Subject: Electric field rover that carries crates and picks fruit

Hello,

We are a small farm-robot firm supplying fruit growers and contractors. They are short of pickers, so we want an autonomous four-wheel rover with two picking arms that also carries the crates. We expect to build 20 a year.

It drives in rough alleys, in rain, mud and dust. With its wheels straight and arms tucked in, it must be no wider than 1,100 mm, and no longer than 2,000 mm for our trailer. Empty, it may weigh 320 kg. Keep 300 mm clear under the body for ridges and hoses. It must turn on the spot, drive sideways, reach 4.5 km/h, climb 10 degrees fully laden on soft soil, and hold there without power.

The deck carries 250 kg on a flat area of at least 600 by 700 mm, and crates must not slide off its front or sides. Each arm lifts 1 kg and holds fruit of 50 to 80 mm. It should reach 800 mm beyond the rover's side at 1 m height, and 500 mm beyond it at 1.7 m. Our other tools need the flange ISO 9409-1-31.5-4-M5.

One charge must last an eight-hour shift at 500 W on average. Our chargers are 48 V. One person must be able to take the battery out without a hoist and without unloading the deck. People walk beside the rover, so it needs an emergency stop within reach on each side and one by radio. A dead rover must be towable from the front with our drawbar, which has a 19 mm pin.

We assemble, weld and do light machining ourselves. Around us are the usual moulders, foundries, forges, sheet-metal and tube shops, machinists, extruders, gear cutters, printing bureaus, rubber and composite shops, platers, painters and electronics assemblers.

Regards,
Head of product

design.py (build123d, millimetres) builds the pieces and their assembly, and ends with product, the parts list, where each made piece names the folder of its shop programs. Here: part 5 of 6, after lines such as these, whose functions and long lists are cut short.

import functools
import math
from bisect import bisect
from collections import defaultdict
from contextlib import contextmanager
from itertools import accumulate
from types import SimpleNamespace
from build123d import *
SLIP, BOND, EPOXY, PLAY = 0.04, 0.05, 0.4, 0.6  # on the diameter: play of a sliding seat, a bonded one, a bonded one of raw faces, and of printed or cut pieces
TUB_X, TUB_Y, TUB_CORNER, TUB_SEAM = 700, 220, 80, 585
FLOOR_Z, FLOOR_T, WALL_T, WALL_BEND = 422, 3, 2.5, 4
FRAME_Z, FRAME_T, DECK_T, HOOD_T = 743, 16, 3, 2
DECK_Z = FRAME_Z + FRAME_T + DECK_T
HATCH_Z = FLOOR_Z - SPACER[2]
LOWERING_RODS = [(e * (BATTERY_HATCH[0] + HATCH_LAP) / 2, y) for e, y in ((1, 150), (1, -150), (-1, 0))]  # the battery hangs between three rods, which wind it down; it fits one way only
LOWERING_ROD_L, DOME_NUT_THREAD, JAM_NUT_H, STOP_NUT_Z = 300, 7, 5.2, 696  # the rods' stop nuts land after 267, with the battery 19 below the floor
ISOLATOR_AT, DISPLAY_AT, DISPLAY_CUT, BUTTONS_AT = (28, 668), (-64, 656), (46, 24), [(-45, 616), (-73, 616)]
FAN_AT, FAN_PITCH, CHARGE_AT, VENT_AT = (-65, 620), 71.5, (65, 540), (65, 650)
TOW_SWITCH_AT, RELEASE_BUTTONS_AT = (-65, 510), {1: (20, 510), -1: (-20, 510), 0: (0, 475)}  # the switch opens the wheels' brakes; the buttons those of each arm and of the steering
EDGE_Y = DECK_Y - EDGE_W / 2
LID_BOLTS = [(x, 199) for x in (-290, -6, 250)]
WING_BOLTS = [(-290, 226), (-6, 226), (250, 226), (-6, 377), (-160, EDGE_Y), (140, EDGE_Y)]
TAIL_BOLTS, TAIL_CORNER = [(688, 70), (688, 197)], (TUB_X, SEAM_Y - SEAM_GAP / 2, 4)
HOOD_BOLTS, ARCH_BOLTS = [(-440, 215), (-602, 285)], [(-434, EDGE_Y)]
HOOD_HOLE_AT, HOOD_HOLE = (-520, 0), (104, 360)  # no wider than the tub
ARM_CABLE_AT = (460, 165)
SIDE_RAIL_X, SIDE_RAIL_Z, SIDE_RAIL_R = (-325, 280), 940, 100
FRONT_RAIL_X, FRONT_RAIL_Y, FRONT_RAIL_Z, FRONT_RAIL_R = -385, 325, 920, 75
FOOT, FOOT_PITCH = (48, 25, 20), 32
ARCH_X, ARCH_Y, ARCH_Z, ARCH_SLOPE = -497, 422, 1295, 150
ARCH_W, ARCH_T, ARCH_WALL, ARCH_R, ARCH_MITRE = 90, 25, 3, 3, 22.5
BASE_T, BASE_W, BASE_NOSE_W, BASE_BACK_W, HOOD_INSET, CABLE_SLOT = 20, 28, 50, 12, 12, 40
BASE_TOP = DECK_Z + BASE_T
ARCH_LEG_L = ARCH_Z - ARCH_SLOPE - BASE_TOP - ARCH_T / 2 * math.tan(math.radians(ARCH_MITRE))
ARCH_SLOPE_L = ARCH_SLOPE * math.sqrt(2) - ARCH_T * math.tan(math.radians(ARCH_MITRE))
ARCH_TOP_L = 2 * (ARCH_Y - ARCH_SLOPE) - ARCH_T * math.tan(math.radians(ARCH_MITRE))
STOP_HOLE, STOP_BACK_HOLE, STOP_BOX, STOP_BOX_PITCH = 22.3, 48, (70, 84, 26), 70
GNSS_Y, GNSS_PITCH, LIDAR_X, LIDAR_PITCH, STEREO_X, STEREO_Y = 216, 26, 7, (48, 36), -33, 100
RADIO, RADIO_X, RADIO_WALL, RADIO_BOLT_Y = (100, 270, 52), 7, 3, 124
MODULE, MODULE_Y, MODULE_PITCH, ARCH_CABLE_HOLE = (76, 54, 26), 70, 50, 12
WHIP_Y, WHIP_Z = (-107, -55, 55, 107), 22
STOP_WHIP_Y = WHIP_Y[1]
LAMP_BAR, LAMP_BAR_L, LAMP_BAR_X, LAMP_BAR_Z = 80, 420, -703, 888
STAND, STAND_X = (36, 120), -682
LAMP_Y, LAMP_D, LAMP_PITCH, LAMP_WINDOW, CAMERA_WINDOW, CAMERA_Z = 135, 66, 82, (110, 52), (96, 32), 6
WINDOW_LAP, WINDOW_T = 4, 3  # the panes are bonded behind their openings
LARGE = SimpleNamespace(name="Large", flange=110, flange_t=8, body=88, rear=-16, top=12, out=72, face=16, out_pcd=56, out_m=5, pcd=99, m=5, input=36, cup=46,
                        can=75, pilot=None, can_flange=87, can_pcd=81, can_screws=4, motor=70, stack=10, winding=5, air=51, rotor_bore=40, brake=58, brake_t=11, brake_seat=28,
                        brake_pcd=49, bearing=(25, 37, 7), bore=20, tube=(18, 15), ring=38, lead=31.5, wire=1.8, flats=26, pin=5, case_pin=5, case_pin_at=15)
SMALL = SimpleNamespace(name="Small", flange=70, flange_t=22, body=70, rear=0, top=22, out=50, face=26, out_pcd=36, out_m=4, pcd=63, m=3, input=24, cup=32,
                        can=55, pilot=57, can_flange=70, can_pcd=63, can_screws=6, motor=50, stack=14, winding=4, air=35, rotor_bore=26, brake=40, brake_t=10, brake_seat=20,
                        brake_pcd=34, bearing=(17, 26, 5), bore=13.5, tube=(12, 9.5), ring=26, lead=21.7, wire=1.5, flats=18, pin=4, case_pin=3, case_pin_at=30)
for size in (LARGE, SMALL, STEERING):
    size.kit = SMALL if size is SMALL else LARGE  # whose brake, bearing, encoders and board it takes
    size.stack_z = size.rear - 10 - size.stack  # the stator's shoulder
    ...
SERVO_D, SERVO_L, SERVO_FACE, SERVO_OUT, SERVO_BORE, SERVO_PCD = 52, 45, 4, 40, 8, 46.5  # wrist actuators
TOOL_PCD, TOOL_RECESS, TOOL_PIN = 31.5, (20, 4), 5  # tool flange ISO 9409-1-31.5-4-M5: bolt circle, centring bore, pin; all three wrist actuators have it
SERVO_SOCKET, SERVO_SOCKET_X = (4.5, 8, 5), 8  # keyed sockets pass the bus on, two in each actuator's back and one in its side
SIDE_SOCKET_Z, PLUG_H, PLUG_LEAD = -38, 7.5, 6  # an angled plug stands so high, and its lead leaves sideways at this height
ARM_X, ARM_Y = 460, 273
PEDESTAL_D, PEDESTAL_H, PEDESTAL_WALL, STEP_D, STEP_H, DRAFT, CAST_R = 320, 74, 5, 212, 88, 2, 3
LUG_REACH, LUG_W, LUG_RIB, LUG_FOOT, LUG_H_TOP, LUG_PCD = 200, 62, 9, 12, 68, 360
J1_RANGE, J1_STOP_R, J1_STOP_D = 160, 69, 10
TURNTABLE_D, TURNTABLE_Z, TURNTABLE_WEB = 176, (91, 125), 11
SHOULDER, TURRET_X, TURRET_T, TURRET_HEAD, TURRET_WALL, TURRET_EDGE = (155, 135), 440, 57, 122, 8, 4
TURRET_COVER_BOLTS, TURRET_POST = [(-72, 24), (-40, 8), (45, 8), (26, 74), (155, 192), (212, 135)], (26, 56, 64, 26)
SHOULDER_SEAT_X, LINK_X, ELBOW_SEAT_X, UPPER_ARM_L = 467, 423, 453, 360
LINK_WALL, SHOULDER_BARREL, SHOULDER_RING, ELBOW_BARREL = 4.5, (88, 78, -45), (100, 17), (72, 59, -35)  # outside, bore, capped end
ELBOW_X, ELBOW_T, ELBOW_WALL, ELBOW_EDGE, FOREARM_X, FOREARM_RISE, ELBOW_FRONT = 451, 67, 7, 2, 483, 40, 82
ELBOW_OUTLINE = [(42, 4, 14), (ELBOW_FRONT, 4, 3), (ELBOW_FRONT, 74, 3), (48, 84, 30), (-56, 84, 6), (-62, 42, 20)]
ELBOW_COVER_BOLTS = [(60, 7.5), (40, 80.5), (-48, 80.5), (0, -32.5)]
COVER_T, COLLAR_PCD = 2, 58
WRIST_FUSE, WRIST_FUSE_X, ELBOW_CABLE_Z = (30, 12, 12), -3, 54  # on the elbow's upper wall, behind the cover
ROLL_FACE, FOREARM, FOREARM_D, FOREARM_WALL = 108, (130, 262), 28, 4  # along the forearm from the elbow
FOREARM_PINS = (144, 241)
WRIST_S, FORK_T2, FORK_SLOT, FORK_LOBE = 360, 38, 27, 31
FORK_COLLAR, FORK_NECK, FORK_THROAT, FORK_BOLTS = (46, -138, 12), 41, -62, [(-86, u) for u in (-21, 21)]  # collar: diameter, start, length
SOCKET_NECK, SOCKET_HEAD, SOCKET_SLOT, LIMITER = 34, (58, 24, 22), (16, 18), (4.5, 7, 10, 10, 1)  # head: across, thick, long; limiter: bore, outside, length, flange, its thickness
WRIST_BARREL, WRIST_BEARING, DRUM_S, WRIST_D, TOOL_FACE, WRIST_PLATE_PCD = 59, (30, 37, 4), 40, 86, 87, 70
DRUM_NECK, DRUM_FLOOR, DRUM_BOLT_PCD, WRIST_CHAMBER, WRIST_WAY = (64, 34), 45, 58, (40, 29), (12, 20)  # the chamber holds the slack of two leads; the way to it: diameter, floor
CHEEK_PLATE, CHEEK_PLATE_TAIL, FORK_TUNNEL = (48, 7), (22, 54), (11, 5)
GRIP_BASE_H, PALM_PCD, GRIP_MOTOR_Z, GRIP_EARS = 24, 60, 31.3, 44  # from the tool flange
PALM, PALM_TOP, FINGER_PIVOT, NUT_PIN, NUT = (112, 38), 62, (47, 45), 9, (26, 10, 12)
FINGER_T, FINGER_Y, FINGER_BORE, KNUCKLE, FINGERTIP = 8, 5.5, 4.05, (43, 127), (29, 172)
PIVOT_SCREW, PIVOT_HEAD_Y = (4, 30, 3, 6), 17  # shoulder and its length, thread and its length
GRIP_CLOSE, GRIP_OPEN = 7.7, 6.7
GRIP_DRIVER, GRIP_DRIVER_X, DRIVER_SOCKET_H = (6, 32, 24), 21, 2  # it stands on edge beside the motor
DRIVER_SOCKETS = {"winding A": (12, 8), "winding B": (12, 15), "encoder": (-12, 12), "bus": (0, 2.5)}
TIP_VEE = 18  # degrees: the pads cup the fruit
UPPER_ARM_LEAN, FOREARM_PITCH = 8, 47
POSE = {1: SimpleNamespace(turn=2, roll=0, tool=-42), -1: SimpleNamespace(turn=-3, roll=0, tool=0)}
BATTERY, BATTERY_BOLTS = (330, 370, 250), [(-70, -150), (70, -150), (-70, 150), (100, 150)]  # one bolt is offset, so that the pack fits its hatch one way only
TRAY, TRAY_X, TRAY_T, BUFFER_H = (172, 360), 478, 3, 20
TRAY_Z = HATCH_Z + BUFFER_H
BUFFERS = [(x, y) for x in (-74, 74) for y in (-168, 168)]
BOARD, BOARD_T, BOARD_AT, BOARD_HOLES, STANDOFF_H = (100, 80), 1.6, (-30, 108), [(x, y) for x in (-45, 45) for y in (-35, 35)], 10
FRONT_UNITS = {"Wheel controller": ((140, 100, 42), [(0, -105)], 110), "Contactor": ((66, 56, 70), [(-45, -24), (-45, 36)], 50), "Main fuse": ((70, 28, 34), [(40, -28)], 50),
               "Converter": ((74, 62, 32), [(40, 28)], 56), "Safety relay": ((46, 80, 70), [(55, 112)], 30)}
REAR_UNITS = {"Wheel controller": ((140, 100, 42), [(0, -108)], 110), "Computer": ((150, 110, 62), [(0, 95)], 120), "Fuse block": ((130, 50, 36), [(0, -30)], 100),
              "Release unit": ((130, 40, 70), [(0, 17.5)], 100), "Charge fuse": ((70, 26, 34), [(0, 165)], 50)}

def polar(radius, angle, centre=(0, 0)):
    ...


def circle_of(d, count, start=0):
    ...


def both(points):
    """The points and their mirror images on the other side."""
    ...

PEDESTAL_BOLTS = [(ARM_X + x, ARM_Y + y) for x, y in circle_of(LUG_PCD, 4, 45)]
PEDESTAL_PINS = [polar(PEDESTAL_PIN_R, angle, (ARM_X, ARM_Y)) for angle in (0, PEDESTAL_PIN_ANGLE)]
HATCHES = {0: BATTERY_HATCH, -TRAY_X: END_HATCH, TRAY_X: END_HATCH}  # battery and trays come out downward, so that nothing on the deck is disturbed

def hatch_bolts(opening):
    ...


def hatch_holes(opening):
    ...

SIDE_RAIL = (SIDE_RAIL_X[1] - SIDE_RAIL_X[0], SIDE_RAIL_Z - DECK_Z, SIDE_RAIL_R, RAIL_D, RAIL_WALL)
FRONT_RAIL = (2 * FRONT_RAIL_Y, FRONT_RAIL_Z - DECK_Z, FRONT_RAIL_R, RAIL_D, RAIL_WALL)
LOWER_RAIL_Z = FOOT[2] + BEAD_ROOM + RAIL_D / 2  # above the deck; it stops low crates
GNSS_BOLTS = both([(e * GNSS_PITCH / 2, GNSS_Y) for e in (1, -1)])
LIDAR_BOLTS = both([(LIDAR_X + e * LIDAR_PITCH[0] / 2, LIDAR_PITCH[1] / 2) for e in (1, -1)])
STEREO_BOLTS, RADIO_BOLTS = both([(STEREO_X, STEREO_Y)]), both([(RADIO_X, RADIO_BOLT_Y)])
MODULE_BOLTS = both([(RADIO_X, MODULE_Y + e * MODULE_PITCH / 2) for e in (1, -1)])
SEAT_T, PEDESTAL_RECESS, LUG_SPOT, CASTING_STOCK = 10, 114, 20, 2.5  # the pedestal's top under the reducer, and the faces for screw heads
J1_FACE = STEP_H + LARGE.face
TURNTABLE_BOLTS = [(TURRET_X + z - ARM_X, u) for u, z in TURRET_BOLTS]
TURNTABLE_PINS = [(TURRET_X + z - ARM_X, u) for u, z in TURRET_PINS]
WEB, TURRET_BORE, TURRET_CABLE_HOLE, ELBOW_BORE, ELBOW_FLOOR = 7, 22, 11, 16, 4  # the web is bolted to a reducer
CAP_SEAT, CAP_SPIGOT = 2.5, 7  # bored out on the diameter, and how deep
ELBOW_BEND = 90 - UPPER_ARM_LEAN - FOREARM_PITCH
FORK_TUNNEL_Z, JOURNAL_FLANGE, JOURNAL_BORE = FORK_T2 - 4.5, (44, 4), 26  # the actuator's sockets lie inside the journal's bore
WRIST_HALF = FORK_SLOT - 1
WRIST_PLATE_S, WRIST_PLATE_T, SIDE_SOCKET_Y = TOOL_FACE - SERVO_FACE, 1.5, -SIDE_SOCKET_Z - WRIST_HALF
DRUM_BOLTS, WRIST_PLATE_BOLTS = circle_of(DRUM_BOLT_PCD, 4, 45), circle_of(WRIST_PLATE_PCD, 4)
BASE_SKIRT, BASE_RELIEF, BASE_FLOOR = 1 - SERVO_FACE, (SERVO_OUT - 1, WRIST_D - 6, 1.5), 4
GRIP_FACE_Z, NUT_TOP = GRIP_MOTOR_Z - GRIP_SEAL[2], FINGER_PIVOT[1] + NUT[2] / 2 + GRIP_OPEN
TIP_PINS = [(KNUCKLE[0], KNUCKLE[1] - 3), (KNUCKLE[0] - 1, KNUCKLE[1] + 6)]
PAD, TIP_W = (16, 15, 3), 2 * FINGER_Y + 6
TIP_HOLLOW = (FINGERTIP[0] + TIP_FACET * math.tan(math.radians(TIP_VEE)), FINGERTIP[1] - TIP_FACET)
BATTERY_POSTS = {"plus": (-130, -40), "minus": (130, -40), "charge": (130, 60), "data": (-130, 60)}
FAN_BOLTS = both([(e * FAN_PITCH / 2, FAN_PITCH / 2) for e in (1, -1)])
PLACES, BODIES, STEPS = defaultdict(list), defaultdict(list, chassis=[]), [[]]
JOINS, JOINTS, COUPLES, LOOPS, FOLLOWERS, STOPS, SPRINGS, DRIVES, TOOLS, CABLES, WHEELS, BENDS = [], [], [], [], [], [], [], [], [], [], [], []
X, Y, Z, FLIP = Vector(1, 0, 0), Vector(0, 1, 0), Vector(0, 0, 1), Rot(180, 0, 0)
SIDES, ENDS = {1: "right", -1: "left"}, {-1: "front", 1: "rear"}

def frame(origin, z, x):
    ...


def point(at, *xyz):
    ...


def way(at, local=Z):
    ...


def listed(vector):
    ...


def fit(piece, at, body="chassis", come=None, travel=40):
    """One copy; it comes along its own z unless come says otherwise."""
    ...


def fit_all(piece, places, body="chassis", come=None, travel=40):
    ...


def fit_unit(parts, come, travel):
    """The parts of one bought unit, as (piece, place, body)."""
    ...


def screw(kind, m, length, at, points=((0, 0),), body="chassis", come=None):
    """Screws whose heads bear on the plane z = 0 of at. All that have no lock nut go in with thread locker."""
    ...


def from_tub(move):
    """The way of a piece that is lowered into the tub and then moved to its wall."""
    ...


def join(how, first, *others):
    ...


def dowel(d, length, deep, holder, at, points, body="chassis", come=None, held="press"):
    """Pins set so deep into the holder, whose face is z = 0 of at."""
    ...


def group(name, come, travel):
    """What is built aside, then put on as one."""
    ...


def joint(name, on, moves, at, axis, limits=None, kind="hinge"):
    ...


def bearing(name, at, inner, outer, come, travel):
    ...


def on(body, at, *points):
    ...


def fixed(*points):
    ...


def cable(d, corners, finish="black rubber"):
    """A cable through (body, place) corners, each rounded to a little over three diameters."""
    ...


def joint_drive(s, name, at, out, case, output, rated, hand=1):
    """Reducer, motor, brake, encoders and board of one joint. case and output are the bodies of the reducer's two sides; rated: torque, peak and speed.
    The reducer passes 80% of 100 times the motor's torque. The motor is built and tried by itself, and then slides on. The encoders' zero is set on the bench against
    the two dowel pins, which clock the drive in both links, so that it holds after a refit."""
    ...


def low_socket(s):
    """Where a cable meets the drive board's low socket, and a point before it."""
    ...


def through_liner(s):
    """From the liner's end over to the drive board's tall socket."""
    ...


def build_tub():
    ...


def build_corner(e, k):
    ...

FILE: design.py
def terminal(e, unit, dx=0, copy=0):
    """A place on the terminal strip of a unit on the front (e = -1) or rear tray."""
    size, places, _ = (FRONT_UNITS if e < 0 else REAR_UNITS)[unit]
    x, y = places[copy]
    return Vector(e * TRAY_X + x + dx, y, TRAY_Z + TRAY_T + size[2])


NOSE_PANEL, TAIL_PANEL = frame((-TUB_X, 0, 0), -X, -Y), frame((TUB_X, 0, 0), X, Y)  # their points are (-y, z) and (y, z)


def build_hatch(kind, middle):
    top = Pos(middle, 0, HATCH_Z)
    hatch = fit(f"{kind} hatch", top * Pos(0, 0, -FLOOR_T))
    join("glue", hatch, fit(f"{kind} gasket", top), *fit_all("Hatch spacer", [top * Pos(p) for p in hatch_holes(HATCHES[middle])], travel=6))
    if kind == "End":
        fit("Drain valve", top, come=-Z, travel=12)


def close_hatch(middle):
    screw("Button", 6, 12, Pos(middle, 0, HATCH_Z - FLOOR_T) * FLIP, hatch_bolts(HATCHES[middle]))


def build_electrics():
    """The leads of trays and battery are long enough to be unplugged with the hatch let down; drawn taut"""
    isolator = NOSE_PANEL * Pos(-ISOLATOR_AT[0], ISOLATOR_AT[1], -WALL_T)
    switch = fit("Isolator", isolator, come=from_tub(X * 130))
    fit("Panel nut M22", isolator * Pos(0, 0, WALL_T), travel=16)
    join("press", switch, fit("Isolator key", isolator * Rot(0, 0, 20), travel=20))  # a bayonet that turns a quarter
    join("press", "Nose-1", fit("Display", NOSE_PANEL * Pos(-DISPLAY_AT[0], DISPLAY_AT[1]), travel=25))  # it snaps in by its own clips
    for buttons in ([NOSE_PANEL * Pos(-y, z) for y, z in BUTTONS_AT], [TAIL_PANEL * Pos(p) for p in RELEASE_BUTTONS_AT.values()]):
        fit_all("Push button", buttons, travel=25)
        fit_all("Panel nut M12", [at * Pos(0, 0, -WALL_T) * FLIP for at in buttons], come=from_tub(way(buttons[0], -Z) * 60))
    for piece, at in (("Charging socket", CHARGE_AT), ("Tow switch", TOW_SWITCH_AT)):
        fit(piece, TAIL_PANEL * Pos(at), travel=30)
        fit("Panel nut M22", TAIL_PANEL * Pos(*at, -WALL_T) * FLIP, travel=25)
    for piece, at in (("Fan", FAN_AT), ("Air filter", VENT_AT)):
        fit(piece, TAIL_PANEL * Pos(*at, -WALL_T) * FLIP, come=from_tub(X * -60))
        fit("Vent hood", TAIL_PANEL * Pos(at))
        screw("Button", 4, 20, TAIL_PANEL * Pos(*at, 8), FAN_BOLTS)
    for e, units in ((-1, FRONT_UNITS), (1, REAR_UNITS)):
        hatch, tray = Pos(e * TRAY_X, 0, HATCH_Z - FLOOR_T), Pos(e * TRAY_X, 0, TRAY_Z)
        with group(f"{ENDS[e]} electrics", -Z, 110):
            fit(f"{ENDS[e].title()} tray", tray)
            for unit, (_, places, pitch) in units.items():
                for x, y in places:
                    fit(unit, tray * Pos(x, y, TRAY_T))
                    screw("Button", 4, 8, tray * Pos(x, y) * FLIP, [(i * pitch / 2, 0) for i in (1, -1)])
            if e < 0:
                board = tray * Pos(*BOARD_AT, TRAY_T + STANDOFF_H)
                fit_all("Standoff", [board * Pos(*p, -STANDOFF_H) for p in BOARD_HOLES])
                screw("Button", 3, 6, tray * Pos(BOARD_AT) * FLIP, BOARD_HOLES)
                fit("Control board", board)
                screw("Button", 3, 6, board * Pos(0, 0, BOARD_T), BOARD_HOLES)
            fit_all("Buffer", [tray * Pos(*p, -BUFFER_H) for p in BUFFERS], come=-Z, travel=15)
            screw("Button", 6, 8, tray * Pos(0, 0, TRAY_T), BUFFERS)
            with group(f"{ENDS[e]} hatch", -Z, 40):
                build_hatch("End", e * TRAY_X)
            screw("Button", 6, 8, hatch * FLIP, BUFFERS)
        close_hatch(e * TRAY_X)
    with group("battery", -Z, BATTERY[2] + 10):
        build_hatch("Battery", 0)
        fit("Battery", Pos(0, 0, HATCH_Z))
        screw("Button", 8, 16, Pos(0, 0, HATCH_Z - FLOOR_T) * FLIP, [(x, -y) for x, y in BATTERY_BOLTS])
    # With the hatch's screws out, the rods are turned in rounds by their jammed nuts until the battery stands on a trolley; those nuts then come off, and the rods stay in the floor
    for i, at in enumerate(LOWERING_RODS, 1):
        head = Pos(*at, HATCH_Z - FLOOR_T) * FLIP
        with group(f"lowering rod {i}", -Z, LOWERING_ROD_L):
            fit("Lowering rod", head * Pos(0, 0, JAM_NUT_H + DOME_NUT_THREAD))
            fit("Nut M6", head, travel=15)
            fit("Dome nut M6", head * Pos(0, 0, JAM_NUT_H), travel=10)
        fit("Lock nut M6", Pos(*at, STOP_NUT_Z), travel=12)
    close_hatch(0)


def build_deck():
    """Deck sheets, hood, caps, covers and the screws through the tub are bedded on non-setting sealant, which also fills the seams; it is not drawn"""
    deck, top = Pos(0, 0, FRAME_Z + FRAME_T), Pos(0, 0, DECK_Z)
    for piece in ("Nose lid", "Deck lid", "Tail lid", "Deck wing"):
        fit(piece, deck)
    fit("Deck wing", top * FLIP, come=Z)
    fit_all("Deck seal", [top * Pos(p) for p in both([ARM_CABLE_AT])], travel=10)
    dowel(6, 24, 18, "Rear frame-1", top, both(PEDESTAL_PINS))
    screw("Button", 5, 12, top, both(LID_BOLTS + WING_BOLTS + TAIL_BOLTS))
    rails = [*(("Side rail", top * Pos(sum(SIDE_RAIL_X) / 2, k * EDGE_Y) * Rot(0, 0, 90 - 90 * k), SIDE_RAIL[0]) for k in SIDES), ("Front rail", top * Pos(FRONT_RAIL_X, 0) * Rot(0, 0, -90), FRONT_RAIL[0])]
    for piece, at, span in rails:
        feet = [at * Pos(e * span / 2, 0) for e in ENDS]
        for foot in feet:
            fit("Rail foot", foot)
            screw("Cap", 5, 30, foot * Pos(0, 0, FOOT[2] - 6), [(e * FOOT_PITCH / 2, 0) for e in ENDS])
        if piece == "Front rail":
            fit(piece, at)
        else:
            with group(f"side rail {len(PLACES[piece]) + 1}", Z, 40):
                join("weld", fit(piece, at), fit("Lower rail", at * Pos(0, 0, LOWER_RAIL_Z), come=-Z, travel=45))
        for foot in feet:
            screw("Button", 5, 25, foot * frame((0, FOOT[1] / 2, FOOT[2] / 2), Y, X))


ARCH_TOP, LAMP_BAR_AT = Pos(ARCH_X, 0, ARCH_Z), Pos(LAMP_BAR_X, 0, LAMP_BAR_Z)


def slope_place(k):
    return frame((ARCH_X, k * (ARCH_Y - ARCH_T / 2), BASE_TOP + ARCH_LEG_L), (0, -k, 1), X * k)


def build_arch():
    under = ARCH_TOP * Pos(0, 0, -ARCH_T) * FLIP
    roof, sole, from_below, from_above = ARCH_TOP * Pos(0, 0, -ARCH_WALL) * FLIP, ARCH_TOP * Pos(0, 0, ARCH_WALL - ARCH_T), [Z * -35], [Z * 35]  # the screws' heads lie inside the section
    base, slopes = fit("Arch base", Pos(0, 0, DECK_Z)), []
    for k in SIDES:
        leg = fit("Arch leg", frame((ARCH_X, k * (ARCH_Y - ARCH_T / 2), BASE_TOP), Z, X * k))
        slopes.append(fit("Arch slope", slope_place(k), come=Z))
        join("weld", leg, base, slopes[-1])
    join("weld", fit("Arch top", frame((ARCH_X, ARCH_TOP_L / 2, ARCH_Z - ARCH_T / 2), -Y, X), come=Z), *slopes)
    stand = fit("Lamp stand", Pos(STAND_X, 0, BASE_TOP))
    join("weld", stand, base, bar := fit("Lamp bar", LAMP_BAR_AT * frame((0, LAMP_BAR_L / 2, 0), -Y, X), come=Z))
    front = LAMP_BAR_AT * frame((-LAMP_BAR / 2, 0, 0), -X, -Y)
    fit("Grommet", Pos(STAND_X, 0, LAMP_BAR_Z - LAMP_BAR / 2 + ARCH_WALL), come=[Z * (LAMP_BAR / 2 + 4), X * -LAMP_BAR])
    fit("Grommet", ARCH_TOP * Pos(LIDAR_X, 0), travel=10)
    with group("camera", -X, 35):
        bezel = fit("Camera bezel", front * Pos(0, CAMERA_Z))
        fit("Depth camera", front * Pos(0, CAMERA_Z), travel=30)
        screw("Button", 3, 6, front * Pos(0, CAMERA_Z, -27) * FLIP, [(e * 22.5, 0) for e in ENDS])
    join("glue", bar, bezel, *(fit("Lamp window", front * Pos(-k * LAMP_Y, 0, -ARCH_WALL - WINDOW_T), come=[X * 5, Y * (k * LAMP_BAR_L / 2)]) for k in SIDES))
    for k in SIDES:
        lamp = LAMP_BAR_AT * frame((LAMP_BAR / 2, k * LAMP_Y, 0), X, Z)
        fit("Lamp", lamp, travel=80)
        screw("Cap", 3, 8, lamp * Pos(0, 0, 5), both([(0, LAMP_PITCH / 2)]))
        join("press", bar, fit("Tube plug", LAMP_BAR_AT * frame((0, k * LAMP_BAR_L / 2, 0), Y * k, X), travel=15))  # it holds by its ribs, which are not drawn
        stop = slope_place(k) * frame((0, ARCH_T / 2, ARCH_SLOPE_L / 2), Y, X)
        fit("Stop button", stop, travel=15)
        fit("Stop contacts", stop * Pos(0, 0, -ARCH_WALL), come=way(stop, -Z), travel=25)
        fit("Stop box", box := stop * Pos(0, 0, -ARCH_T) * FLIP, travel=20)
        screw("Cap", 3, 8, box * Pos(0, 0, 5), both([(0, STOP_BOX_PITCH / 2)]))
        fit("Satellite antenna", ARCH_TOP * Pos(0, k * GNSS_Y))
        fit("Satellite receiver" if k > 0 else "Router", ARCH_TOP * Pos(RADIO_X, k * MODULE_Y) * Rot(0, 0, 90))
    screw("Button", 3, 8, roof, GNSS_BOLTS, come=from_below)
    screw("Button", 4, 8, roof, MODULE_BOLTS, come=from_below)
    fit("Lidar", under * Pos(LIDAR_X, 0))
    screw("Button", 3, 8, sole, LIDAR_BOLTS, come=from_above)
    fit("Stereo camera", ARCH_TOP * Pos(STEREO_X, 0, -ARCH_T), come=-Z)
    screw("Button", 4, 8, sole, STEREO_BOLTS, come=from_above)
    with group("radio box", Z, 40):
        box = fit("Radio box", radio := ARCH_TOP * Pos(RADIO_X, 0))
        join("press", box, *fit_all("Insert M4", [radio * Pos(0, k * RADIO_BOLT_Y) * FLIP for k in SIDES], travel=10))  # melted in
        whips = [radio * frame((RADIO[0] / 2, y, WHIP_Z), X, Y) for y in WHIP_Y]
        fit_all("Whip antenna", whips, travel=12)
        fit_all("Thin nut M6", [at * Pos(0, 0, -RADIO_WALL) * FLIP for at in whips], come=[X * -12, Z * -40])
    screw("Button", 4, 10, roof, RADIO_BOLTS, come=from_below)
    fit("Hood", Pos(0, 0, BASE_TOP), come=X, travel=280)


def wire_tub():
    """Supply, bus and stop circuit between the units, and the leads of the panel's and the arch's devices."""
    def span(d, a, b, z, *via, finish="black rubber"):
        cable(d, fixed(a, (a.X, a.Y, z), *via, (b.X, b.Y, via[-1][2] if via else z), b), finish)
    def to_panel(d, a, z, end, finish="black rubber"):
        cable(d, fixed(a, (a.X, a.Y, z), (end.X - math.copysign(5 * d + 12, end.X), end.Y, z), end), finish)
    front, rear, red = (lambda unit, dx=0, copy=0: terminal(-1, unit, dx, copy)), (lambda unit, dx=0: terminal(1, unit, dx)), "red rubber"
    board = lambda x, y: Vector(BOARD_AT[0] - TRAY_X + x, BOARD_AT[1] + y, TRAY_Z + TRAY_T + STANDOFF_H + BOARD_T)
    over = lambda y, e=1: [(-300 * e, y, 600), (-270 * e, y, 688), (270 * e, y, 688), (300 * e, y, 600)]  # through both bulkheads, above the battery
    post = lambda name, e: (BATTERY_POSTS[name][0] + e * 18, BATTERY_POSTS[name][1], HATCH_Z + BATTERY[2] - 28)
    for d, name, e, end, finish in ((8, "plus", -1, front("Main fuse", 22), red), (8, "minus", 1, rear("Fuse block", -52), "black rubber")):
        cable(d, fixed(post(name, e), (e * 290, post(name, e)[1], post(name, e)[2]), (e * 330, end.Y, 610), (end.X, end.Y, 610), end), finish)
    end = rear("Charge fuse", -20)
    cable(7, fixed(post("charge", 1), (290, 60, post("charge", 1)[2]), (330, end.Y, 570), (end.X, end.Y, 570), end))
    to_panel(7, rear("Charge fuse", 20), CHARGE_AT[1], Vector(TUB_X - 26, *CHARGE_AT))
    stud = lambda k: Vector(63 - TUB_X, ISOLATOR_AT[0] + 15 * k, ISOLATOR_AT[1])
    for k, start in ((-1, front("Main fuse", -22)), (1, front("Contactor", 20))):
        to_panel(8, start, ISOLATOR_AT[1], stud(k), red)
    span(8, front("Contactor", -20), front("Contactor", -20, 1), 560, finish=red)
    span(8, front("Contactor", 20, 1), rear("Fuse block", 52), 600, *over(-70), finish=red)
    span(9, rear("Fuse block", 38), rear("Wheel controller", 38), 545)
    span(9, rear("Fuse block", 24), front("Wheel controller", -10), 600, *over(-105, -1))
    span(4, front("Contactor", 10), front("Converter", -24), 545, finish=red)
    span(4, rear("Fuse block", -42), front("Converter", -12), 600, *over(10, -1))
    span(4, front("Converter", 0), board(*BOARD_SOCKETS["supply"]), 535)
    span(4, front("Converter", 12), front("Safety relay", 12), 545)
    span(4, front("Converter", 24), rear("Computer", -50), 600, *over(50))
    for copy in (0, 1):  # coil and mirror contact
        span(4, front("Safety relay", 4 + 3 * copy), front("Contactor", 0, copy), 560 + 8 * copy)
    span(2.5, front("Safety relay", -17), board(BOARD_SOCKETS["panel"][0] + 3, BOARD_SOCKETS["panel"][1]), 540)
    span(3, front("Safety relay", -4), board(*BOARD_SOCKETS["stop"]), 550)
    span(4, board(*BOARD_SOCKETS["bus"]), rear("Computer", -35), 600, *over(80))
    span(4, rear("Computer", -20), rear("Fuse block", 12), 550)
    for i, (e, end) in enumerate(ENDS.items()):  # the wheels' brakes are fed through the release unit
        span(3, board(*BOARD_SOCKETS[f"{end} brakes"]), rear("Release unit", 8 * i - 55), 600, *over(-120 - 6 * i))
        span(3, rear("Release unit", 8 * i - 39), terminal(e, "Wheel controller", 18 * e), 600, *(over(-90, -1) if e < 0 else ()))
    span(3, front("Converter", -30), rear("Release unit", -20), 600, *over(30))
    span(3, rear("Release unit", -10), front("Safety relay", 17), 600, *over(40, -1))
    span(4, rear("Release unit", 0), rear("Fuse block", -32), 545)
    for dx, (y, z), deep in ((15, TOW_SWITCH_AT, 26), *((35 + 10 * k, at, 22) for k, at in RELEASE_BUTTONS_AT.items())):
        start = rear("Release unit", dx)
        cable(3, fixed(start, (start.X, start.Y, 565), (610, y, 565), (640, y, z), (TUB_X - deep, y, z)))
    data = Vector(post("data", -1))
    cable(3, fixed(data + Y * 6, (-300, data.Y + 6, data.Z), (-560, DISPLAY_AT[0], DISPLAY_AT[1] - 25), (-640, *DISPLAY_AT), (20 - TUB_X, *DISPLAY_AT)))
    end = rear("Fuse block", 17)
    cable(3, fixed(data - Y * 6, (-175, data.Y - 6, data.Z), (-175, data.Y - 6, 682), (270, data.Y - 6, 682), (300, data.Y - 6, 610), (end.X, end.Y, 610), end))
    cable(3, fixed(fan := board(*BOARD_SOCKETS["fan"]), (fan.X, fan.Y, 600), *over(120), (620, FAN_AT[0] + 39, FAN_AT[1]), (TUB_X - WALL_T - 25, FAN_AT[0] + 39, FAN_AT[1])))
    for start, (y, z) in zip((front("Safety relay", 0), board(*BOARD_SOCKETS["panel"])), BUTTONS_AT):  # reset and start
        to_panel(2.5, start, z, Vector(22 - TUB_X, y, z))
    hood, leg, bar, (hx, hy) = DECK_Z + BASE_T / 2, ARCH_Y - ARCH_T / 2, ARCH_Z - ARCH_T / 2, HOOD_HOLE_AT
    knee = BASE_TOP + ARCH_LEG_L
    up_leg = lambda k, dx: [(ARCH_X + dx / 3 - 12, k * 12, 700), (ARCH_X + dx / 3 - 12, k * 12, hood), (ARCH_X + dx / 3, k * 100, hood), (ARCH_X + dx / 3, k * leg, hood), (ARCH_X + dx / 3, k * leg, hood + 60),
                            (ARCH_X + dx, k * leg, knee - 40), (ARCH_X + dx, k * leg, knee)]
    for k in SIDES:
        start = front("Safety relay", -12 + 3 * k)
        cable(4, [*fixed(start, (start.X, start.Y, 640), *up_leg(k, 0)), *on("chassis", slope_place(k), (0, -2, ARCH_SLOPE_L / 2 - 17))], "yellow rubber")
        start = rear("Computer", 10 + 10 * k)
        cable(5, fixed(start, (start.X, start.Y, 600), *over(100 + 6 * k, -1), (-440, 60, 600), *up_leg(k, -32), (ARCH_X - 32, k * ARCH_TOP_L / 2, bar), (ARCH_X - 24, k * 130, bar), (ARCH_X - 24, k * 60, bar),
                       *((ARCH_X + (LIDAR_X if k > 0 else STEREO_X), k * y, z) for y, z in ((18, bar + 5), (-1.5, ARCH_Z - ARCH_T)))))
        start, module = rear("Computer", 45 + 10 * k), (ARCH_X + LIDAR_X, k * (MODULE_Y - 38), ARCH_Z + 8)
        cable(3, fixed(start, (start.X, start.Y, 600), *over(66 + 3 * k, -1), (-440, 40, 600), *up_leg(k, 32), (ARCH_X + 32, k * ARCH_TOP_L / 2, bar), (ARCH_X + 22, k * 130, bar), (ARCH_X + 22, k * 40, bar),
                       (ARCH_X + LIDAR_X, k * 2, bar), (ARCH_X + LIDAR_X, k * 2, module[2]), module))
        cable(2, fixed((ARCH_X, k * GNSS_Y, ARCH_Z), (ARCH_X, k * GNSS_Y, bar + 4), (ARCH_X - 4, k * 30, bar + 4), (ARCH_X + LIDAR_X - 3, 0, bar + 4), (ARCH_X + LIDAR_X - 3, 0, ARCH_Z + 13), (ARCH_X + LIDAR_X - 3, MODULE_Y - 38, ARCH_Z + 13)))
    stud, whip_z = ARCH_X + RADIO_X + RADIO[0] / 2 - 9, ARCH_Z + WHIP_Z
    for y in WHIP_Y:
        if y != STOP_WHIP_Y:
            cable(1.5, fixed((stud, y, whip_z), (ARCH_X + RADIO_X + 7, y, whip_z)))
    start = front("Safety relay", 14)  # the radio stop's coaxial lead
    cable(2.5, fixed(start, (start.X, start.Y, 650), *up_leg(-1, 20), (ARCH_X + 20, -ARCH_TOP_L / 2, bar - 4), (ARCH_X + 18, -40, bar - 4), (ARCH_X + LIDAR_X + 4, 0, bar - 4), (ARCH_X + LIDAR_X + 4, 0, whip_z),
                     (stud - 10, -20, whip_z), (stud - 10, STOP_WHIP_Y, whip_z), (stud, STOP_WHIP_Y, whip_z)))
    to_bar = lambda y: [(hx - 12, y, 690), (hx - 12, y, hood), (STAND_X + 8, y, hood), (STAND_X + 8, y, hood + 25), (STAND_X, y, LAMP_BAR_Z - LAMP_BAR / 2 - 10), (STAND_X, y, LAMP_BAR_Z + CAMERA_Z)]
    for k in SIDES:
        start = board(BOARD_SOCKETS["lamps"][0] + 2 * k, BOARD_SOCKETS["lamps"][1])
        cable(3, fixed(start, (start.X, start.Y, 620), *to_bar(5 * k), (STAND_X, k * (LAMP_Y - LAMP_D / 2), LAMP_BAR_Z + CAMERA_Z)))
    start = rear("Computer", 65)
    cable(4, fixed(start, (start.X, start.Y, 600), *over(-10, -1), (-460, 0, 600), *to_bar(0), (LAMP_BAR_X - LAMP_BAR / 2 + 24, 0, LAMP_BAR_Z + CAMERA_Z)))


def driver_socket(lead):
    y, z = DRIVER_SOCKETS[lead]
    return GRIP_DRIVER_X - DRIVER_SOCKET_H, y, BASE_FLOOR + z

def build_gripper(side, at):
    hand, nut, spindle, grip = f"{side} hand", f"{side} grip nut", f"{side} grip screw", f"{side} grip"
    base, out, motor_at = fit("Gripper base", at, hand, travel=10), way(at), at * Pos(0, 0, GRIP_FACE_Z)
    screw("Button", 5, 10, at * Pos(0, 0, BASE_FLOOR), circle_of(TOOL_PCD, 4, 45), hand)
    join("glue", base, fit("Gripper driver", at * Pos(GRIP_DRIVER_X, 0, BASE_FLOOR), hand, travel=25))
    with group(f"{side} palm", out, 20):
        palm = fit("Palm", at, hand)
        join("glue", palm, buffer := fit("Gripper buffer", at * Pos(0, 0, NUT_TOP), hand, -out))
        with group(f"{side} grip motor", -out, 35):
            motor = fit_unit([("Gripper motor", motor_at, hand), ("Gripper lead screw", motor_at, spindle)], out, 20)
            join("glue", motor[0], seal := fit("Gripper seal", motor_at, hand, travel=35))
            with group(f"{side} nut", out, 25):
                carrier = fit("Finger nut", at * Pos(0, 0, FINGER_PIVOT[1]), nut)
                pins = {k: fit("Dowel pin 3x18", at * frame((k * NUT_PIN, k * NUT[1] / 2, FINGER_PIVOT[1]), Y * -k, X), nut, travel=12) for k in SIDES}
                join("press", carrier, *pins.values())
        fit_all("Tapping screw", [motor_at * Pos(x, y, -1.5) * FLIP for x, y in both([(0, GRIP_EARS / 2)])], hand, travel=11)
        for k, letter in ((1, "A"), (-1, "B")):
            finger, middle = f"{side} finger {letter}", at * frame((0, 0, 0), Y * -k, X * k)
            with group(finger, way(at, X * k), 55):
                lever = fit("Finger", middle * Pos(0, 0, FINGER_Y), finger)
                tip = fit("Fingertip", middle, finger, way(middle, -Z), 10)
                screw("Cap", 3, 16, middle * Pos(0, 0, FINGER_Y - 9) * Rot(0, 180, 0), [(-x, y) for x, y in TIP_PINS], finger)
                for i in (1, -1):
                    facet = middle * Pos(TIP_HOLLOW) * Rot(0, 0, i * TIP_VEE) * frame((0, i * (PAD[1] / 2 + 1.5), 0), -X, Z)
                    join("glue", tip, fit("Finger pad", facet, finger, travel=5))
            fit("Shoulder screw", middle * Pos(*FINGER_PIVOT, PIVOT_HEAD_Y), hand)
            fit("Lock nut M3", middle * Pos(*FINGER_PIVOT, PIVOT_HEAD_Y - PIVOT_SCREW[1]) * FLIP, hand, travel=10)
            joint(finger, hand, finger, point(middle, *FINGER_PIVOT, 0), way(middle))
            FOLLOWERS.append({"joint": finger, "between": [lever, pins[k]], "pushed": True})  # the pin works it both ways, in its slot
    screw("Cap", 3, 10, at * Pos(0, 0, GRIP_MOTOR_Z - 4), circle_of(PALM_PCD, 4, 45), hand)
    joint(grip, hand, nut, at.position, out, (-GRIP_CLOSE, GRIP_OPEN), "slide")
    joint(spindle, hand, spindle, at.position, out)
    COUPLES.append({"follows": spindle, "drive": grip, "ratio": -360, "between": [motor[1], carrier]})
    STOPS.extend([{"joint": grip, "at": -GRIP_CLOSE, "between": [carrier, seal]}, {"joint": grip, "at": GRIP_OPEN, "between": [carrier, buffer]}])
    DRIVES.append({"joint": grip, "by": motor, "rated": 85, "peak": 140, "speed": 14})  # the motor runs in closed loop: its encoder gives the opening, and its current sets the grip, up to 21 N a tip at a standstill
    TOOLS.append({"on": palm, "at": listed(point(at, 0, 0, FINGERTIP[1] - 15)), "payload_kg": 1})
    for lead, d, colour in (("winding A", 1.5, "red"), ("winding B", 1.5, "blue"), ("encoder", 2, "grey")):  # from the motor's side round to the driver; the encoder has six shielded cores
        x, y, z = driver_socket(lead)
        k = math.copysign(1, y)
        cable(d, on(hand, at, (x, y, z), (x - 3, y + 2 * k, z), (6, 23.5 * k, z), (-3, 23.5 * k, z), (-8, 16 * k, z)), f"{colour} plastic")


def build_arm(k):
    side, pose, hand = SIDES[k], POSE[k], SIDES[k].title()
    turret, upper, elbow, forearm, wrist, tool = (f"{side} {n}" for n in ("turret", "upper arm", "elbow", "forearm", "wrist", "hand"))
    foot = Pos(ARM_X, k * ARM_Y, DECK_Z)
    table = foot * Rot(0, 0, pose.turn)
    def plane(x, at, angle):
        """In the arm's plane: X turned up by angle from outward, Z along the joint axes; mirrored pieces of the left arm reach toward -Z."""
        return table * frame((x - ARM_X, k * at[0], at[1]), X * k, (0, k * polar(1, angle)[0], polar(1, angle)[1]))
    rearward, back = Location() if k > 0 else FLIP, way(table, X)
    shoulder = (SHOULDER[0], TURNTABLE_Z[1] + SHOULDER[1])
    lean = 90 - UPPER_ARM_LEAN
    bend = polar(UPPER_ARM_L, lean, shoulder)
    fin, link, box = plane(TURRET_X, (0, TURNTABLE_Z[1]), 0), plane(LINK_X, shoulder, lean), plane(ELBOW_X, bend, FOREARM_PITCH)
    j1, j2, j3 = foot * Pos(0, 0, STEP_H), plane(SHOULDER_SEAT_X, shoulder, lean) * rearward, plane(ELBOW_SEAT_X, bend, lean + 180) * rearward
    j2_out, j3_out = plane(SHOULDER_SEAT_X, shoulder, 0) * rearward, plane(ELBOW_SEAT_X, bend, FOREARM_PITCH) * rearward
    roll = plane(FOREARM_X, bend, FOREARM_PITCH) * frame((0, FOREARM_RISE, 0), X, -Z)
    rolled = roll * Rot(0, 0, pose.roll)
    j4, pitch, ahead = roll * Pos(0, 0, ROLL_FACE - SERVO_FACE), rolled * Pos(0, 0, WRIST_S), way(roll)
    cheek = lambda i: pitch * frame((0, 0, 0), Y * i, Z)
    j5, j6 = cheek(-1) * Pos(0, 0, WRIST_HALF), pitch * Pos(0, 0, WRIST_PLATE_S)
    flange = pitch * Pos(0, 0, TOOL_FACE) * Rot(0, 0, pose.tool)
    behind = lambda at, depth: at * Pos(0, 0, k * depth) * rearward
    mirror_of = lambda points: [(x, k * y) for x, y in points]
    tool_pin, fuse_y = [(TOOL_PCD / 2, 0)], ELBOW_OUTLINE[3][1] - ELBOW_WALL - WRIST_FUSE[1] / 2
    limiters = lambda i: [cheek(i) * Pos(x, y, SOCKET_HEAD[1] / 2) for x, y in FORK_BOLTS]

    with group(f"{side} arm", Z, 30):
        joint_drive(LARGE, f"{side} J1", j1, table * Pos(0, 0, STEP_H) * Rot(0, 0, 30), "chassis", turret, (50, 110, 90))
        dowel(5, 10, 5, fit("Turntable", table, turret), table * Pos(0, 0, TURNTABLE_Z[1]), TURNTABLE_PINS, turret)
        screw("Cap", 5, 16, table * Pos(0, 0, J1_FACE + 9), circle_of(LARGE.out_pcd, 6, 30), turret)
        fit(f"{hand} turret", fin, turret, Z)
        screw("Cap", 6, 20, table * Pos(0, 0, TURNTABLE_Z[1] - TURNTABLE_WEB) * FLIP, TURNTABLE_BOLTS, turret)
        with group(f"{side} pedestal", -Z, 90):
            dowel(J1_STOP_D, 30, 11, fit("Pedestal", foot), j1, [(-J1_STOP_R, 0)])
        screw("Cap", 5, 16, foot * Pos(0, 0, STEP_H - SEAT_T) * FLIP, circle_of(LARGE.pcd, 6, 30))
        with group(upper, -back, 60):
            fit(f"{hand} upper arm", link, upper)
            with group(f"{side} J2 drive", back, 100):
                joint_drive(LARGE, f"{side} J2", j2, j2_out, upper, turret, (60, 110, 60), k)
            screw("Cap", 5, 16, j2 * Pos(0, 0, LARGE.flange_t), circle_of(LARGE.pcd, 6), upper)
            with group(f"{side} J3 drive", back, 80):
                joint_drive(SMALL, f"{side} J3", j3, j3_out, upper, elbow, (26, 57, 90), k)
            screw("Cap", 3, 30, j3 * Pos(0, 0, SMALL.top - 4), circle_of(SMALL.pcd, 6), upper)
            for piece, at, (_, bore, end), length in (("Shoulder cap", link, SHOULDER_BARREL, 4), ("Elbow cap", link * Pos(UPPER_ARM_L, 0), ELBOW_BARREL, 5)):
                fit(piece, cap := behind(at, end) * FLIP, upper, travel=10)
                for i in (1, -1):
                    screw("Set", 3, length, cap * frame((0, i * ((bore + CAP_SEAT - SLIP) / 2 + length), -CAP_SPIGOT / 2 - 0.5), Y * i, X), body=upper)
        screw("Cap", 5, 16, j2_out * Pos(0, 0, LARGE.face + WEB), circle_of(LARGE.out_pcd, 6), turret)
        fit(f"{hand} turret cover", fin * Pos(0, 0, k * TURRET_T), turret, back, 10)
        screw("Button", 3, 8, behind(fin, TURRET_T + COVER_T), mirror_of(TURRET_COVER_BOLTS), turret)
        elbow_box = fit(f"{hand} elbow", box, elbow, back)
        screw("Cap", 4, 16, j3_out * Pos(0, 0, SMALL.face + WEB), circle_of(SMALL.out_pcd, 6), elbow)
        with group(f"{side} J4 drive", ahead, 30):
            fit("Roll collar", roll, elbow)
            parts = fit_unit([("Wrist actuator case", j4, elbow), ("Wrist actuator output", j4 * Rot(0, 0, pose.roll), forearm)], -ahead, 30)
            screw("Cap", 3, 10, j4 * Pos(0, 0, 6), circle_of(SERVO_PCD, 4), elbow)
        screw("Cap", 3, 35, j4 * Pos(0, 0, 6), circle_of(COLLAR_PCD, 4, 45), elbow)
        join("glue", elbow_box, fit("Wrist fuse", box * Pos(WRIST_FUSE_X, fuse_y, k * ELBOW_CABLE_Z), elbow, back, 25))
        fit("Elbow cover", box * Pos(0, 0, ELBOW_T if k > 0 else -ELBOW_T - COVER_T), elbow, back, 10)
        screw("Button", 3, 8, behind(box, ELBOW_T + COVER_T), mirror_of(ELBOW_COVER_BOLTS), elbow)
        dowel(TOOL_PIN, 10, 5, parts[1], rolled * Pos(0, 0, ROLL_FACE), tool_pin, forearm, held="glue")
        hub = fit("Roll hub", rolled, forearm, travel=10)
        screw("Cap", 5, 16, rolled * Pos(0, 0, ROLL_FACE + 10), circle_of(TOOL_PCD, 4, 45), forearm)
        join("glue", hub, arm_tube := fit("Forearm", rolled, forearm))
        for i in (1, -1):
            screw("Button", 4, 8, rolled * frame((i * FOREARM_D / 2, 0, FOREARM_PINS[0]), X * i, Z), body=forearm)
        join("glue", arm_tube, fit("Fork socket", rolled, forearm, travel=45))
        for i in (1, -1):
            screw("Button", 4, 10, cheek(i) * Pos(FOREARM_PINS[1] - WRIST_S, 0, FORK_NECK / 2), body=forearm)
        with group(wrist, way(pitch, -Y), 30):
            body = fit("Wrist", pitch, wrist)
            parts += fit_unit([("Wrist actuator case", j5, wrist), ("Wrist actuator output", j5, forearm)], way(j5), 55)
            screw("Cap", 3, 8, cheek(1) * Pos(0, 0, WRIST_HALF - 3.2), circle_of(SERVO_PCD, 4, 45), wrist)
            inner, outer = bearing("Wrist bearing", cheek(1) * Pos(0, 0, WRIST_HALF - WRIST_BEARING[2]), forearm, wrist, way(pitch, Y), 10)
            join("press", parts[2], fit("Actuator plug", pitch * frame((0, SIDE_SOCKET_Y, SERVO_D / 2), Z, Y), wrist, travel=15))  # the plugs latch
            fit("Wrist drum", pitch, wrist, travel=10)
            screw("Cap", 3, 18, pitch * Pos(0, 0, DRUM_FLOOR), DRUM_BOLTS, wrist)
            with group(f"{side} J6 drive", ahead, 50):
                parts += fit_unit([("Wrist actuator case", j6, wrist), ("Wrist actuator output", j6 * Rot(0, 0, pose.tool), tool)], ahead, 20)
                join("press", parts[4], *fit_all("Actuator plug", [j6 * Pos(e * SERVO_SOCKET_X, 0, -SERVO_L) * FLIP for e in ENDS], wrist, travel=8))
                fit("Wrist plate", j6, wrist, travel=10)
                screw("Button", 3, 6, j6 * Pos(0, 0, WRIST_PLATE_T), circle_of(SERVO_PCD, 4), wrist)
            screw("Button", 3, 8, j6 * Pos(0, 0, WRIST_PLATE_T), WRIST_PLATE_BOLTS, wrist)
            dowel(TOOL_PIN, 10, 6, parts[3], j5 * Pos(0, 0, SERVO_FACE), tool_pin, forearm, held="glue")
            with group(f"{side} driven cheek", way(j5), 40):
                join("glue", fit("Driven cheek", cheek(-1), forearm), fit("Cheek plate", cheek(-1), forearm, way(j5, -Z)), *fit_all("Limiter", limiters(-1), forearm, travel=25))
            screw("Button", 5, 10, cheek(-1) * Pos(0, 0, FORK_SLOT + CHEEK_PLATE[1]), circle_of(TOOL_PCD, 4, 45), forearm)
        with group(f"{side} idle cheek", way(pitch, Y), 30):
            idle, journal = fit("Idle cheek", cheek(1), forearm), fit("Wrist journal", cheek(1), forearm, way(pitch, -Y))
            join("glue", idle, *fit_all("Limiter", limiters(1), forearm, travel=25))
        join("glue", idle, journal)  # cured with the fork closed, so that it lies on the axis
        join("press", body, outer)
        join("press", journal, inner)
        for i in (1, -1):
            screw("Cap", 4, 20, cheek(i) * Pos(0, 0, SOCKET_HEAD[1] / 2 + LIMITER[2]), FORK_BOLTS, forearm)  # steel on aluminium: the nylon bears none of their preload
        dowel(TOOL_PIN, 10, 6, parts[5], flange, tool_pin, tool, held="glue")
        build_gripper(side, flange)
    bolts = [(x, k * y) for x, y in PEDESTAL_BOLTS]
    screw("Cap", 10, 30, Pos(0, 0, DECK_Z + LUG_FOOT), bolts)

    down = back * -k  # about this, a positive angle swings the arm outward and down
    joint(f"{side} J1", "chassis", turret, foot.position, Z, (-J1_RANGE - pose.turn, J1_RANGE - pose.turn))
    joint(f"{side} J2", turret, upper, j2.position, down, (-25 - UPPER_ARM_LEAN, 110 - UPPER_ARM_LEAN))
    joint(f"{side} J3", upper, elbow, j3.position, down, (-135 - ELBOW_BEND, 135 - ELBOW_BEND))
    joint(f"{side} J4", elbow, forearm, j4.position, ahead, (-170, 170))
    joint(f"{side} J5", forearm, wrist, pitch.position, way(pitch, Y), (-90, 90))
    joint(f"{side} J6", wrist, tool, flange.position, ahead, (-180, 180))
    DRIVES.extend({"joint": f"{side} J{4 + i}", "by": parts[2 * i:2 * i + 2], "rated": 6, "peak": 12, "speed": speed, "brake": True} for i, speed in enumerate((120, 120, 180)))

    # Through the joints the bus is a loose bundle of fine-stranded wires, which takes the twist; drawn as one round cable
    start, hole, rear = terminal(1, "Fuse block", 4 * k), (ARM_CABLE_AT[0], k * ARM_CABLE_AT[1]), ROLL_FACE - SERVO_FACE - SERVO_L
    socket = point(j1, *low_socket(LARGE)[0])
    cable(5, [*fixed(start, (start.X, start.Y, 630), (*hole, 690), (*hole, socket.Z), (ARM_X + 75, k * (ARM_Y - 40), socket.Z), (ARM_X + 75, k * ARM_Y, socket.Z)), ("chassis", socket)])
    groove, middle = k * (TURRET_T - 3.5), k * (ARM_X - TURRET_X)
    cable(5, [*on("chassis", j1, *through_liner(LARGE)[::-1], (0, 0, LARGE.end_z + 30)),
              *on(turret, fin, (0, -20, middle), (0, 30, middle), (45, 45, k * 42), (*polar(70, 210, SHOULDER), groove), (*polar(-2, 210, SHOULDER), groove), (*SHOULDER, k * 20)),
              *on(upper, j2, (0, 0, LARGE.end_z + 25), *through_liner(LARGE))])
    cable(4, [*on(upper, j2, *low_socket(LARGE)), *on(upper, link, (95, -14, k * -12), (142, -20, k * -4), (223, -17, k * -4), (285, -6, k * -12), (329, -2, k * -22.3)), *on(upper, j3, low_socket(SMALL)[0])])
    level, (fuse_in, fuse_out) = k * ELBOW_CABLE_Z, (WRIST_FUSE_X + e * WRIST_FUSE[0] / 2 for e in ENDS)
    cable(4, [*on(upper, j3, *through_liner(SMALL)[::-1], (0, 0, SMALL.end_z + 25)),
              *on(elbow, box, (0, 0, k * 10), (0, 0, level), (fuse_in - 18, fuse_y / 2, level), (fuse_in - 18, fuse_y, level), (fuse_in, fuse_y, level))])
    cable(3, [*on(elbow, box, (fuse_out, fuse_y, level), (fuse_out + 15, fuse_y, level)), *on(elbow, roll, (-k * SERVO_SOCKET_X, 0, 30), (-k * SERVO_SOCKET_X, 0, rear + 2))])
    floor, back_of_j6, plug = SERVO_L - WRIST_HALF, WRIST_PLATE_S - SERVO_L, SERVO_SOCKET_X
    loop = [(0, 28), (7, 35), (15, 35), (22, 28), (22, 21), (0, 7)]  # behind the roll actuator, from its socket round into its bore
    cable(3, [*on(elbow, roll, (k * plug, 0, rear + 2), *((k * plug * (1 - i / 5), y, rear - z) for i, (y, z) in enumerate(loop)), (0, 0, ROLL_FACE - 20)),
              *on(forearm, cheek(1), (FOREARM[0] - WRIST_S, 0, 0), (FORK_THROAT - 28, 0, 0), (FORK_THROAT - 8, 0, FORK_TUNNEL_Z), (-40, 3, FORK_TUNNEL_Z), (-20, -3, FORK_TUNNEL_Z), (-2, -7, FORK_TUNNEL_Z)),
              *on(wrist, cheek(1), (plug, 0, WRIST_HALF + 4), (plug, 0, floor - 2))])
    edge, low, high = SERVO_SOCKET[1] / 2, back_of_j6 - PLUG_LEAD, back_of_j6 - 2.2  # two layers in the wrist's chamber: from the side of J5 to J6, and above it the gripper's slack
    cable(3, on(wrist, pitch, (edge, SIDE_SOCKET_Y, low), (15, SIDE_SOCKET_Y, low), (15, -13.6, low), (-plug, -13.6, low), (-plug, -edge, low)))
    turn_of_slack = [(x, y, high) for x, y in ((plug, edge), (plug, 15.5), (-6.5, 15.5), (-15.5, 6.5), (-15.5, -12), (0, -12), (0, 1.5))]
    cable(2.5, [*on(wrist, pitch, *turn_of_slack, (0, 0, back_of_j6 + 25)), *on(tool, flange, (0, 0, -8), (0, 0, driver_socket("bus")[2]), driver_socket("bus"))])


BOARD_SOCKETS = {"supply": (-30, -33), "bus": (-10, -33), "stop": (8, -33), "panel": (28, -33), "front brakes": (-30, 33), "rear brakes": (-10, 33), "lamps": (10, 33), "fan": (30, 33)}


def build():
    build_tub()
    for e in ENDS:
        for k in SIDES:
            build_corner(e, k)
    build_electrics()
    build_deck()
    with group("arch", Z, 40):
        build_arch()
    screw("Button", 6, 40, Pos(0, 0, BASE_TOP + HOOD_T), both(HOOD_BOLTS))
    screw("Cap", 6, 35, Pos(0, 0, BASE_TOP), both(ARCH_BOLTS))
    wire_tub()
    for k in SIDES:
        build_arm(k)


def copies(piece, shape):
    return [at * shape for at in PLACES[piece]]


# ---- The pieces ----
ALU, ALU_SHEET, CAST, STEEL, NYLON = "aluminium 6061-T6", "aluminium 5052-H32", "aluminium A356", "structural steel S355", "PA12"
BARE, BLACK, DARK, PLASTIC = "aluminium", "#262725 paint", "#33342f paint", "#2f302c plastic"
MADE = [  # material, finish, pieces
    (ALU_SHEET, BARE, "Floor, Side wall, Nose, Tail, Bulkhead, Deck wing, Deck lid, Tail lid, Nose lid, Front tray, Rear tray, Wrist plate"),
    (ALU_SHEET, "#5d5d63 paint", "Hood"),
    (ALU_SHEET, DARK, "Elbow cover"),
    (ALU, BARE, "Front frame, Rear frame, Edge bar, Sill, Cross bar, Deck lug, Battery guide, Bumper, Rail foot, Stator carrier, Rotor bell, Large motor can, Small motor can, "
                "Large rotor shaft, Small rotor shaft, Large cable liner, Small cable liner, Steering motor can, Steering rotor shaft, Steering cable liner, Wrist journal"),
    (ALU, BLACK, "Arch base, Arch leg, Arch slope, Arch top, Lamp stand, Lamp bar, Pivot block, Hub drum, Hub cover"),
    (ALU, DARK, "Steering housing, Turntable, Right turret, Left turret, Right elbow, Left elbow, Shoulder cap, Elbow cap, Roll collar, Roll hub, Forearm, Finger, Wrist, Wrist drum, Gripper base, Cheek plate, Fork socket"),
    (CAST, DARK, "Pedestal, Right upper arm, Left upper arm"),
    (STEEL, BLACK, "Swing tube, Swing cheek, Swing plate, Swing lug, Swing cap, Pivot sleeve, Side rail, Front rail, Lower rail"),
    (ALU_SHEET, BARE, "Pivot bracket"),
    (STEEL, "zinc steel", "Fork A, Fork B"),
    ("alloy steel 42CrMo4", "chrome", "Pivot pin"),
    ("alloy steel 42CrMo4", "zinc steel", "Spindle, Axle, Axle block, Steering coupling, Lashing loop"),
    ("steel C45", "zinc steel", "Brake hub"),
    ("brass C360", "brass", "Finger nut"),
    (NYLON, PLASTIC, "Steering cap, Stop box, Radio box, Camera bezel, Right turret cover, Left turret cover, Driven cheek, Idle cheek, Palm, Fingertip, Vent hood, Cable horn"),
    (NYLON, "#a4a5a0 plastic", "Axle cover, Cable guard"),
    ("acrylic", "#55564f plastic", "Lamp window"),
    ("rubber NBR", "#2a2a2a rubber", "Finger pad, Gripper seal, Gripper buffer"),
    ("FR4", "green", "Control board"),
    (ALU_SHEET, BARE, "Battery hatch, End hatch, Hitch gusset"),
    (ALU, BARE, "Pivot backer, Hitch bar, Deck bar, Deck rib, Cap plug"),
    ("foam", "black rubber", "Battery gasket, End gasket"),  # closed-cell EPDM
]


def tapped(m, points, z0, z1, pitch=None, male=False):
    pitch = pitch or {3: 0.5, 4: 0.7, 5: 0.8, 6: 1, 8: 1.25}[m]
    return [{"male": male, "d": m, "pitch": pitch, "from": [round(x, 3), round(y, 3), z0], "to": [round(x, 3), round(y, 3), z1]} for x, y in points]


def bought(name, material, finish, grams, threads=None):
    return {"bought": name, "material": material, "finish": finish, "grams": grams, **({"threads": threads} if threads else {})}


def bearing_pieces(piece, name, grams):
    return {f"{piece} {ring} ring": bought(name, "bearing steel", "bright steel", grams / 2) for ring in ("inner", "outer")}


def drive_pieces(s, reducer, motor, grams):
    n = s.name
    flange = tapped(s.m, circle_of(s.pcd, 6, 30), 0, s.flange_t) * (s is LARGE) + tapped(3, circle_of(s.can_pcd, s.can_screws), s.rear, s.rear + 8) * (s.kit is LARGE)
    return {
        f"{n} reducer housing": bought(reducer, "alloy steel", "blackened steel", grams[0], flange),
        f"{n} reducer output": bought(reducer, "bearing steel", "bright steel", grams[1], tapped(s.out_m, circle_of(s.out_pcd, 6), s.face, s.face - 12)),
        f"{n} reducer input": bought(reducer, "alloy steel", "bright steel", grams[2]),
        f"{n} stator": bought(motor, "laminated steel and copper", "copper", grams[3]),
        f"{n} rotor": bought(motor, "steel with neodymium magnets", "nickel", grams[4]),
    }


def kit_pieces(s, brake, amps, grams):
    n, encoder = s.name, "magnetic encoder ring, absolute, bore"
    return {
        f"{n} brake": bought(brake, "steel", "zinc steel", grams, tapped(3, circle_of(s.brake_pcd, 3, 90), s.wall_z, s.wall_z + 6)),
        f"{n} brake disc": bought(brake, "friction lining", "brown", 8),
        f"{n} motor encoder ring": bought(f"{encoder} {s.bearing[0]}", "steel", "blackened steel", 9),
        f"{n} output encoder ring": bought(f"radial {encoder} {s.tube[0]}", "steel", "blackened steel", 6 if s is LARGE else 4),
        f"{n} drive board": bought(f"ring servo drive 48 V {amps} A peak, coated, with two encoder readers, brake output, 24 V brake release input and CAN", "FR4", "green", 28),
        **bearing_pieces(f"{n} rotor bearing", "ball bearing 6805 C3, 25 x 37 x 7" if s is LARGE else "ball bearing 6803 C3, 17 x 26 x 5", 22 if s is LARGE else 8),
    }
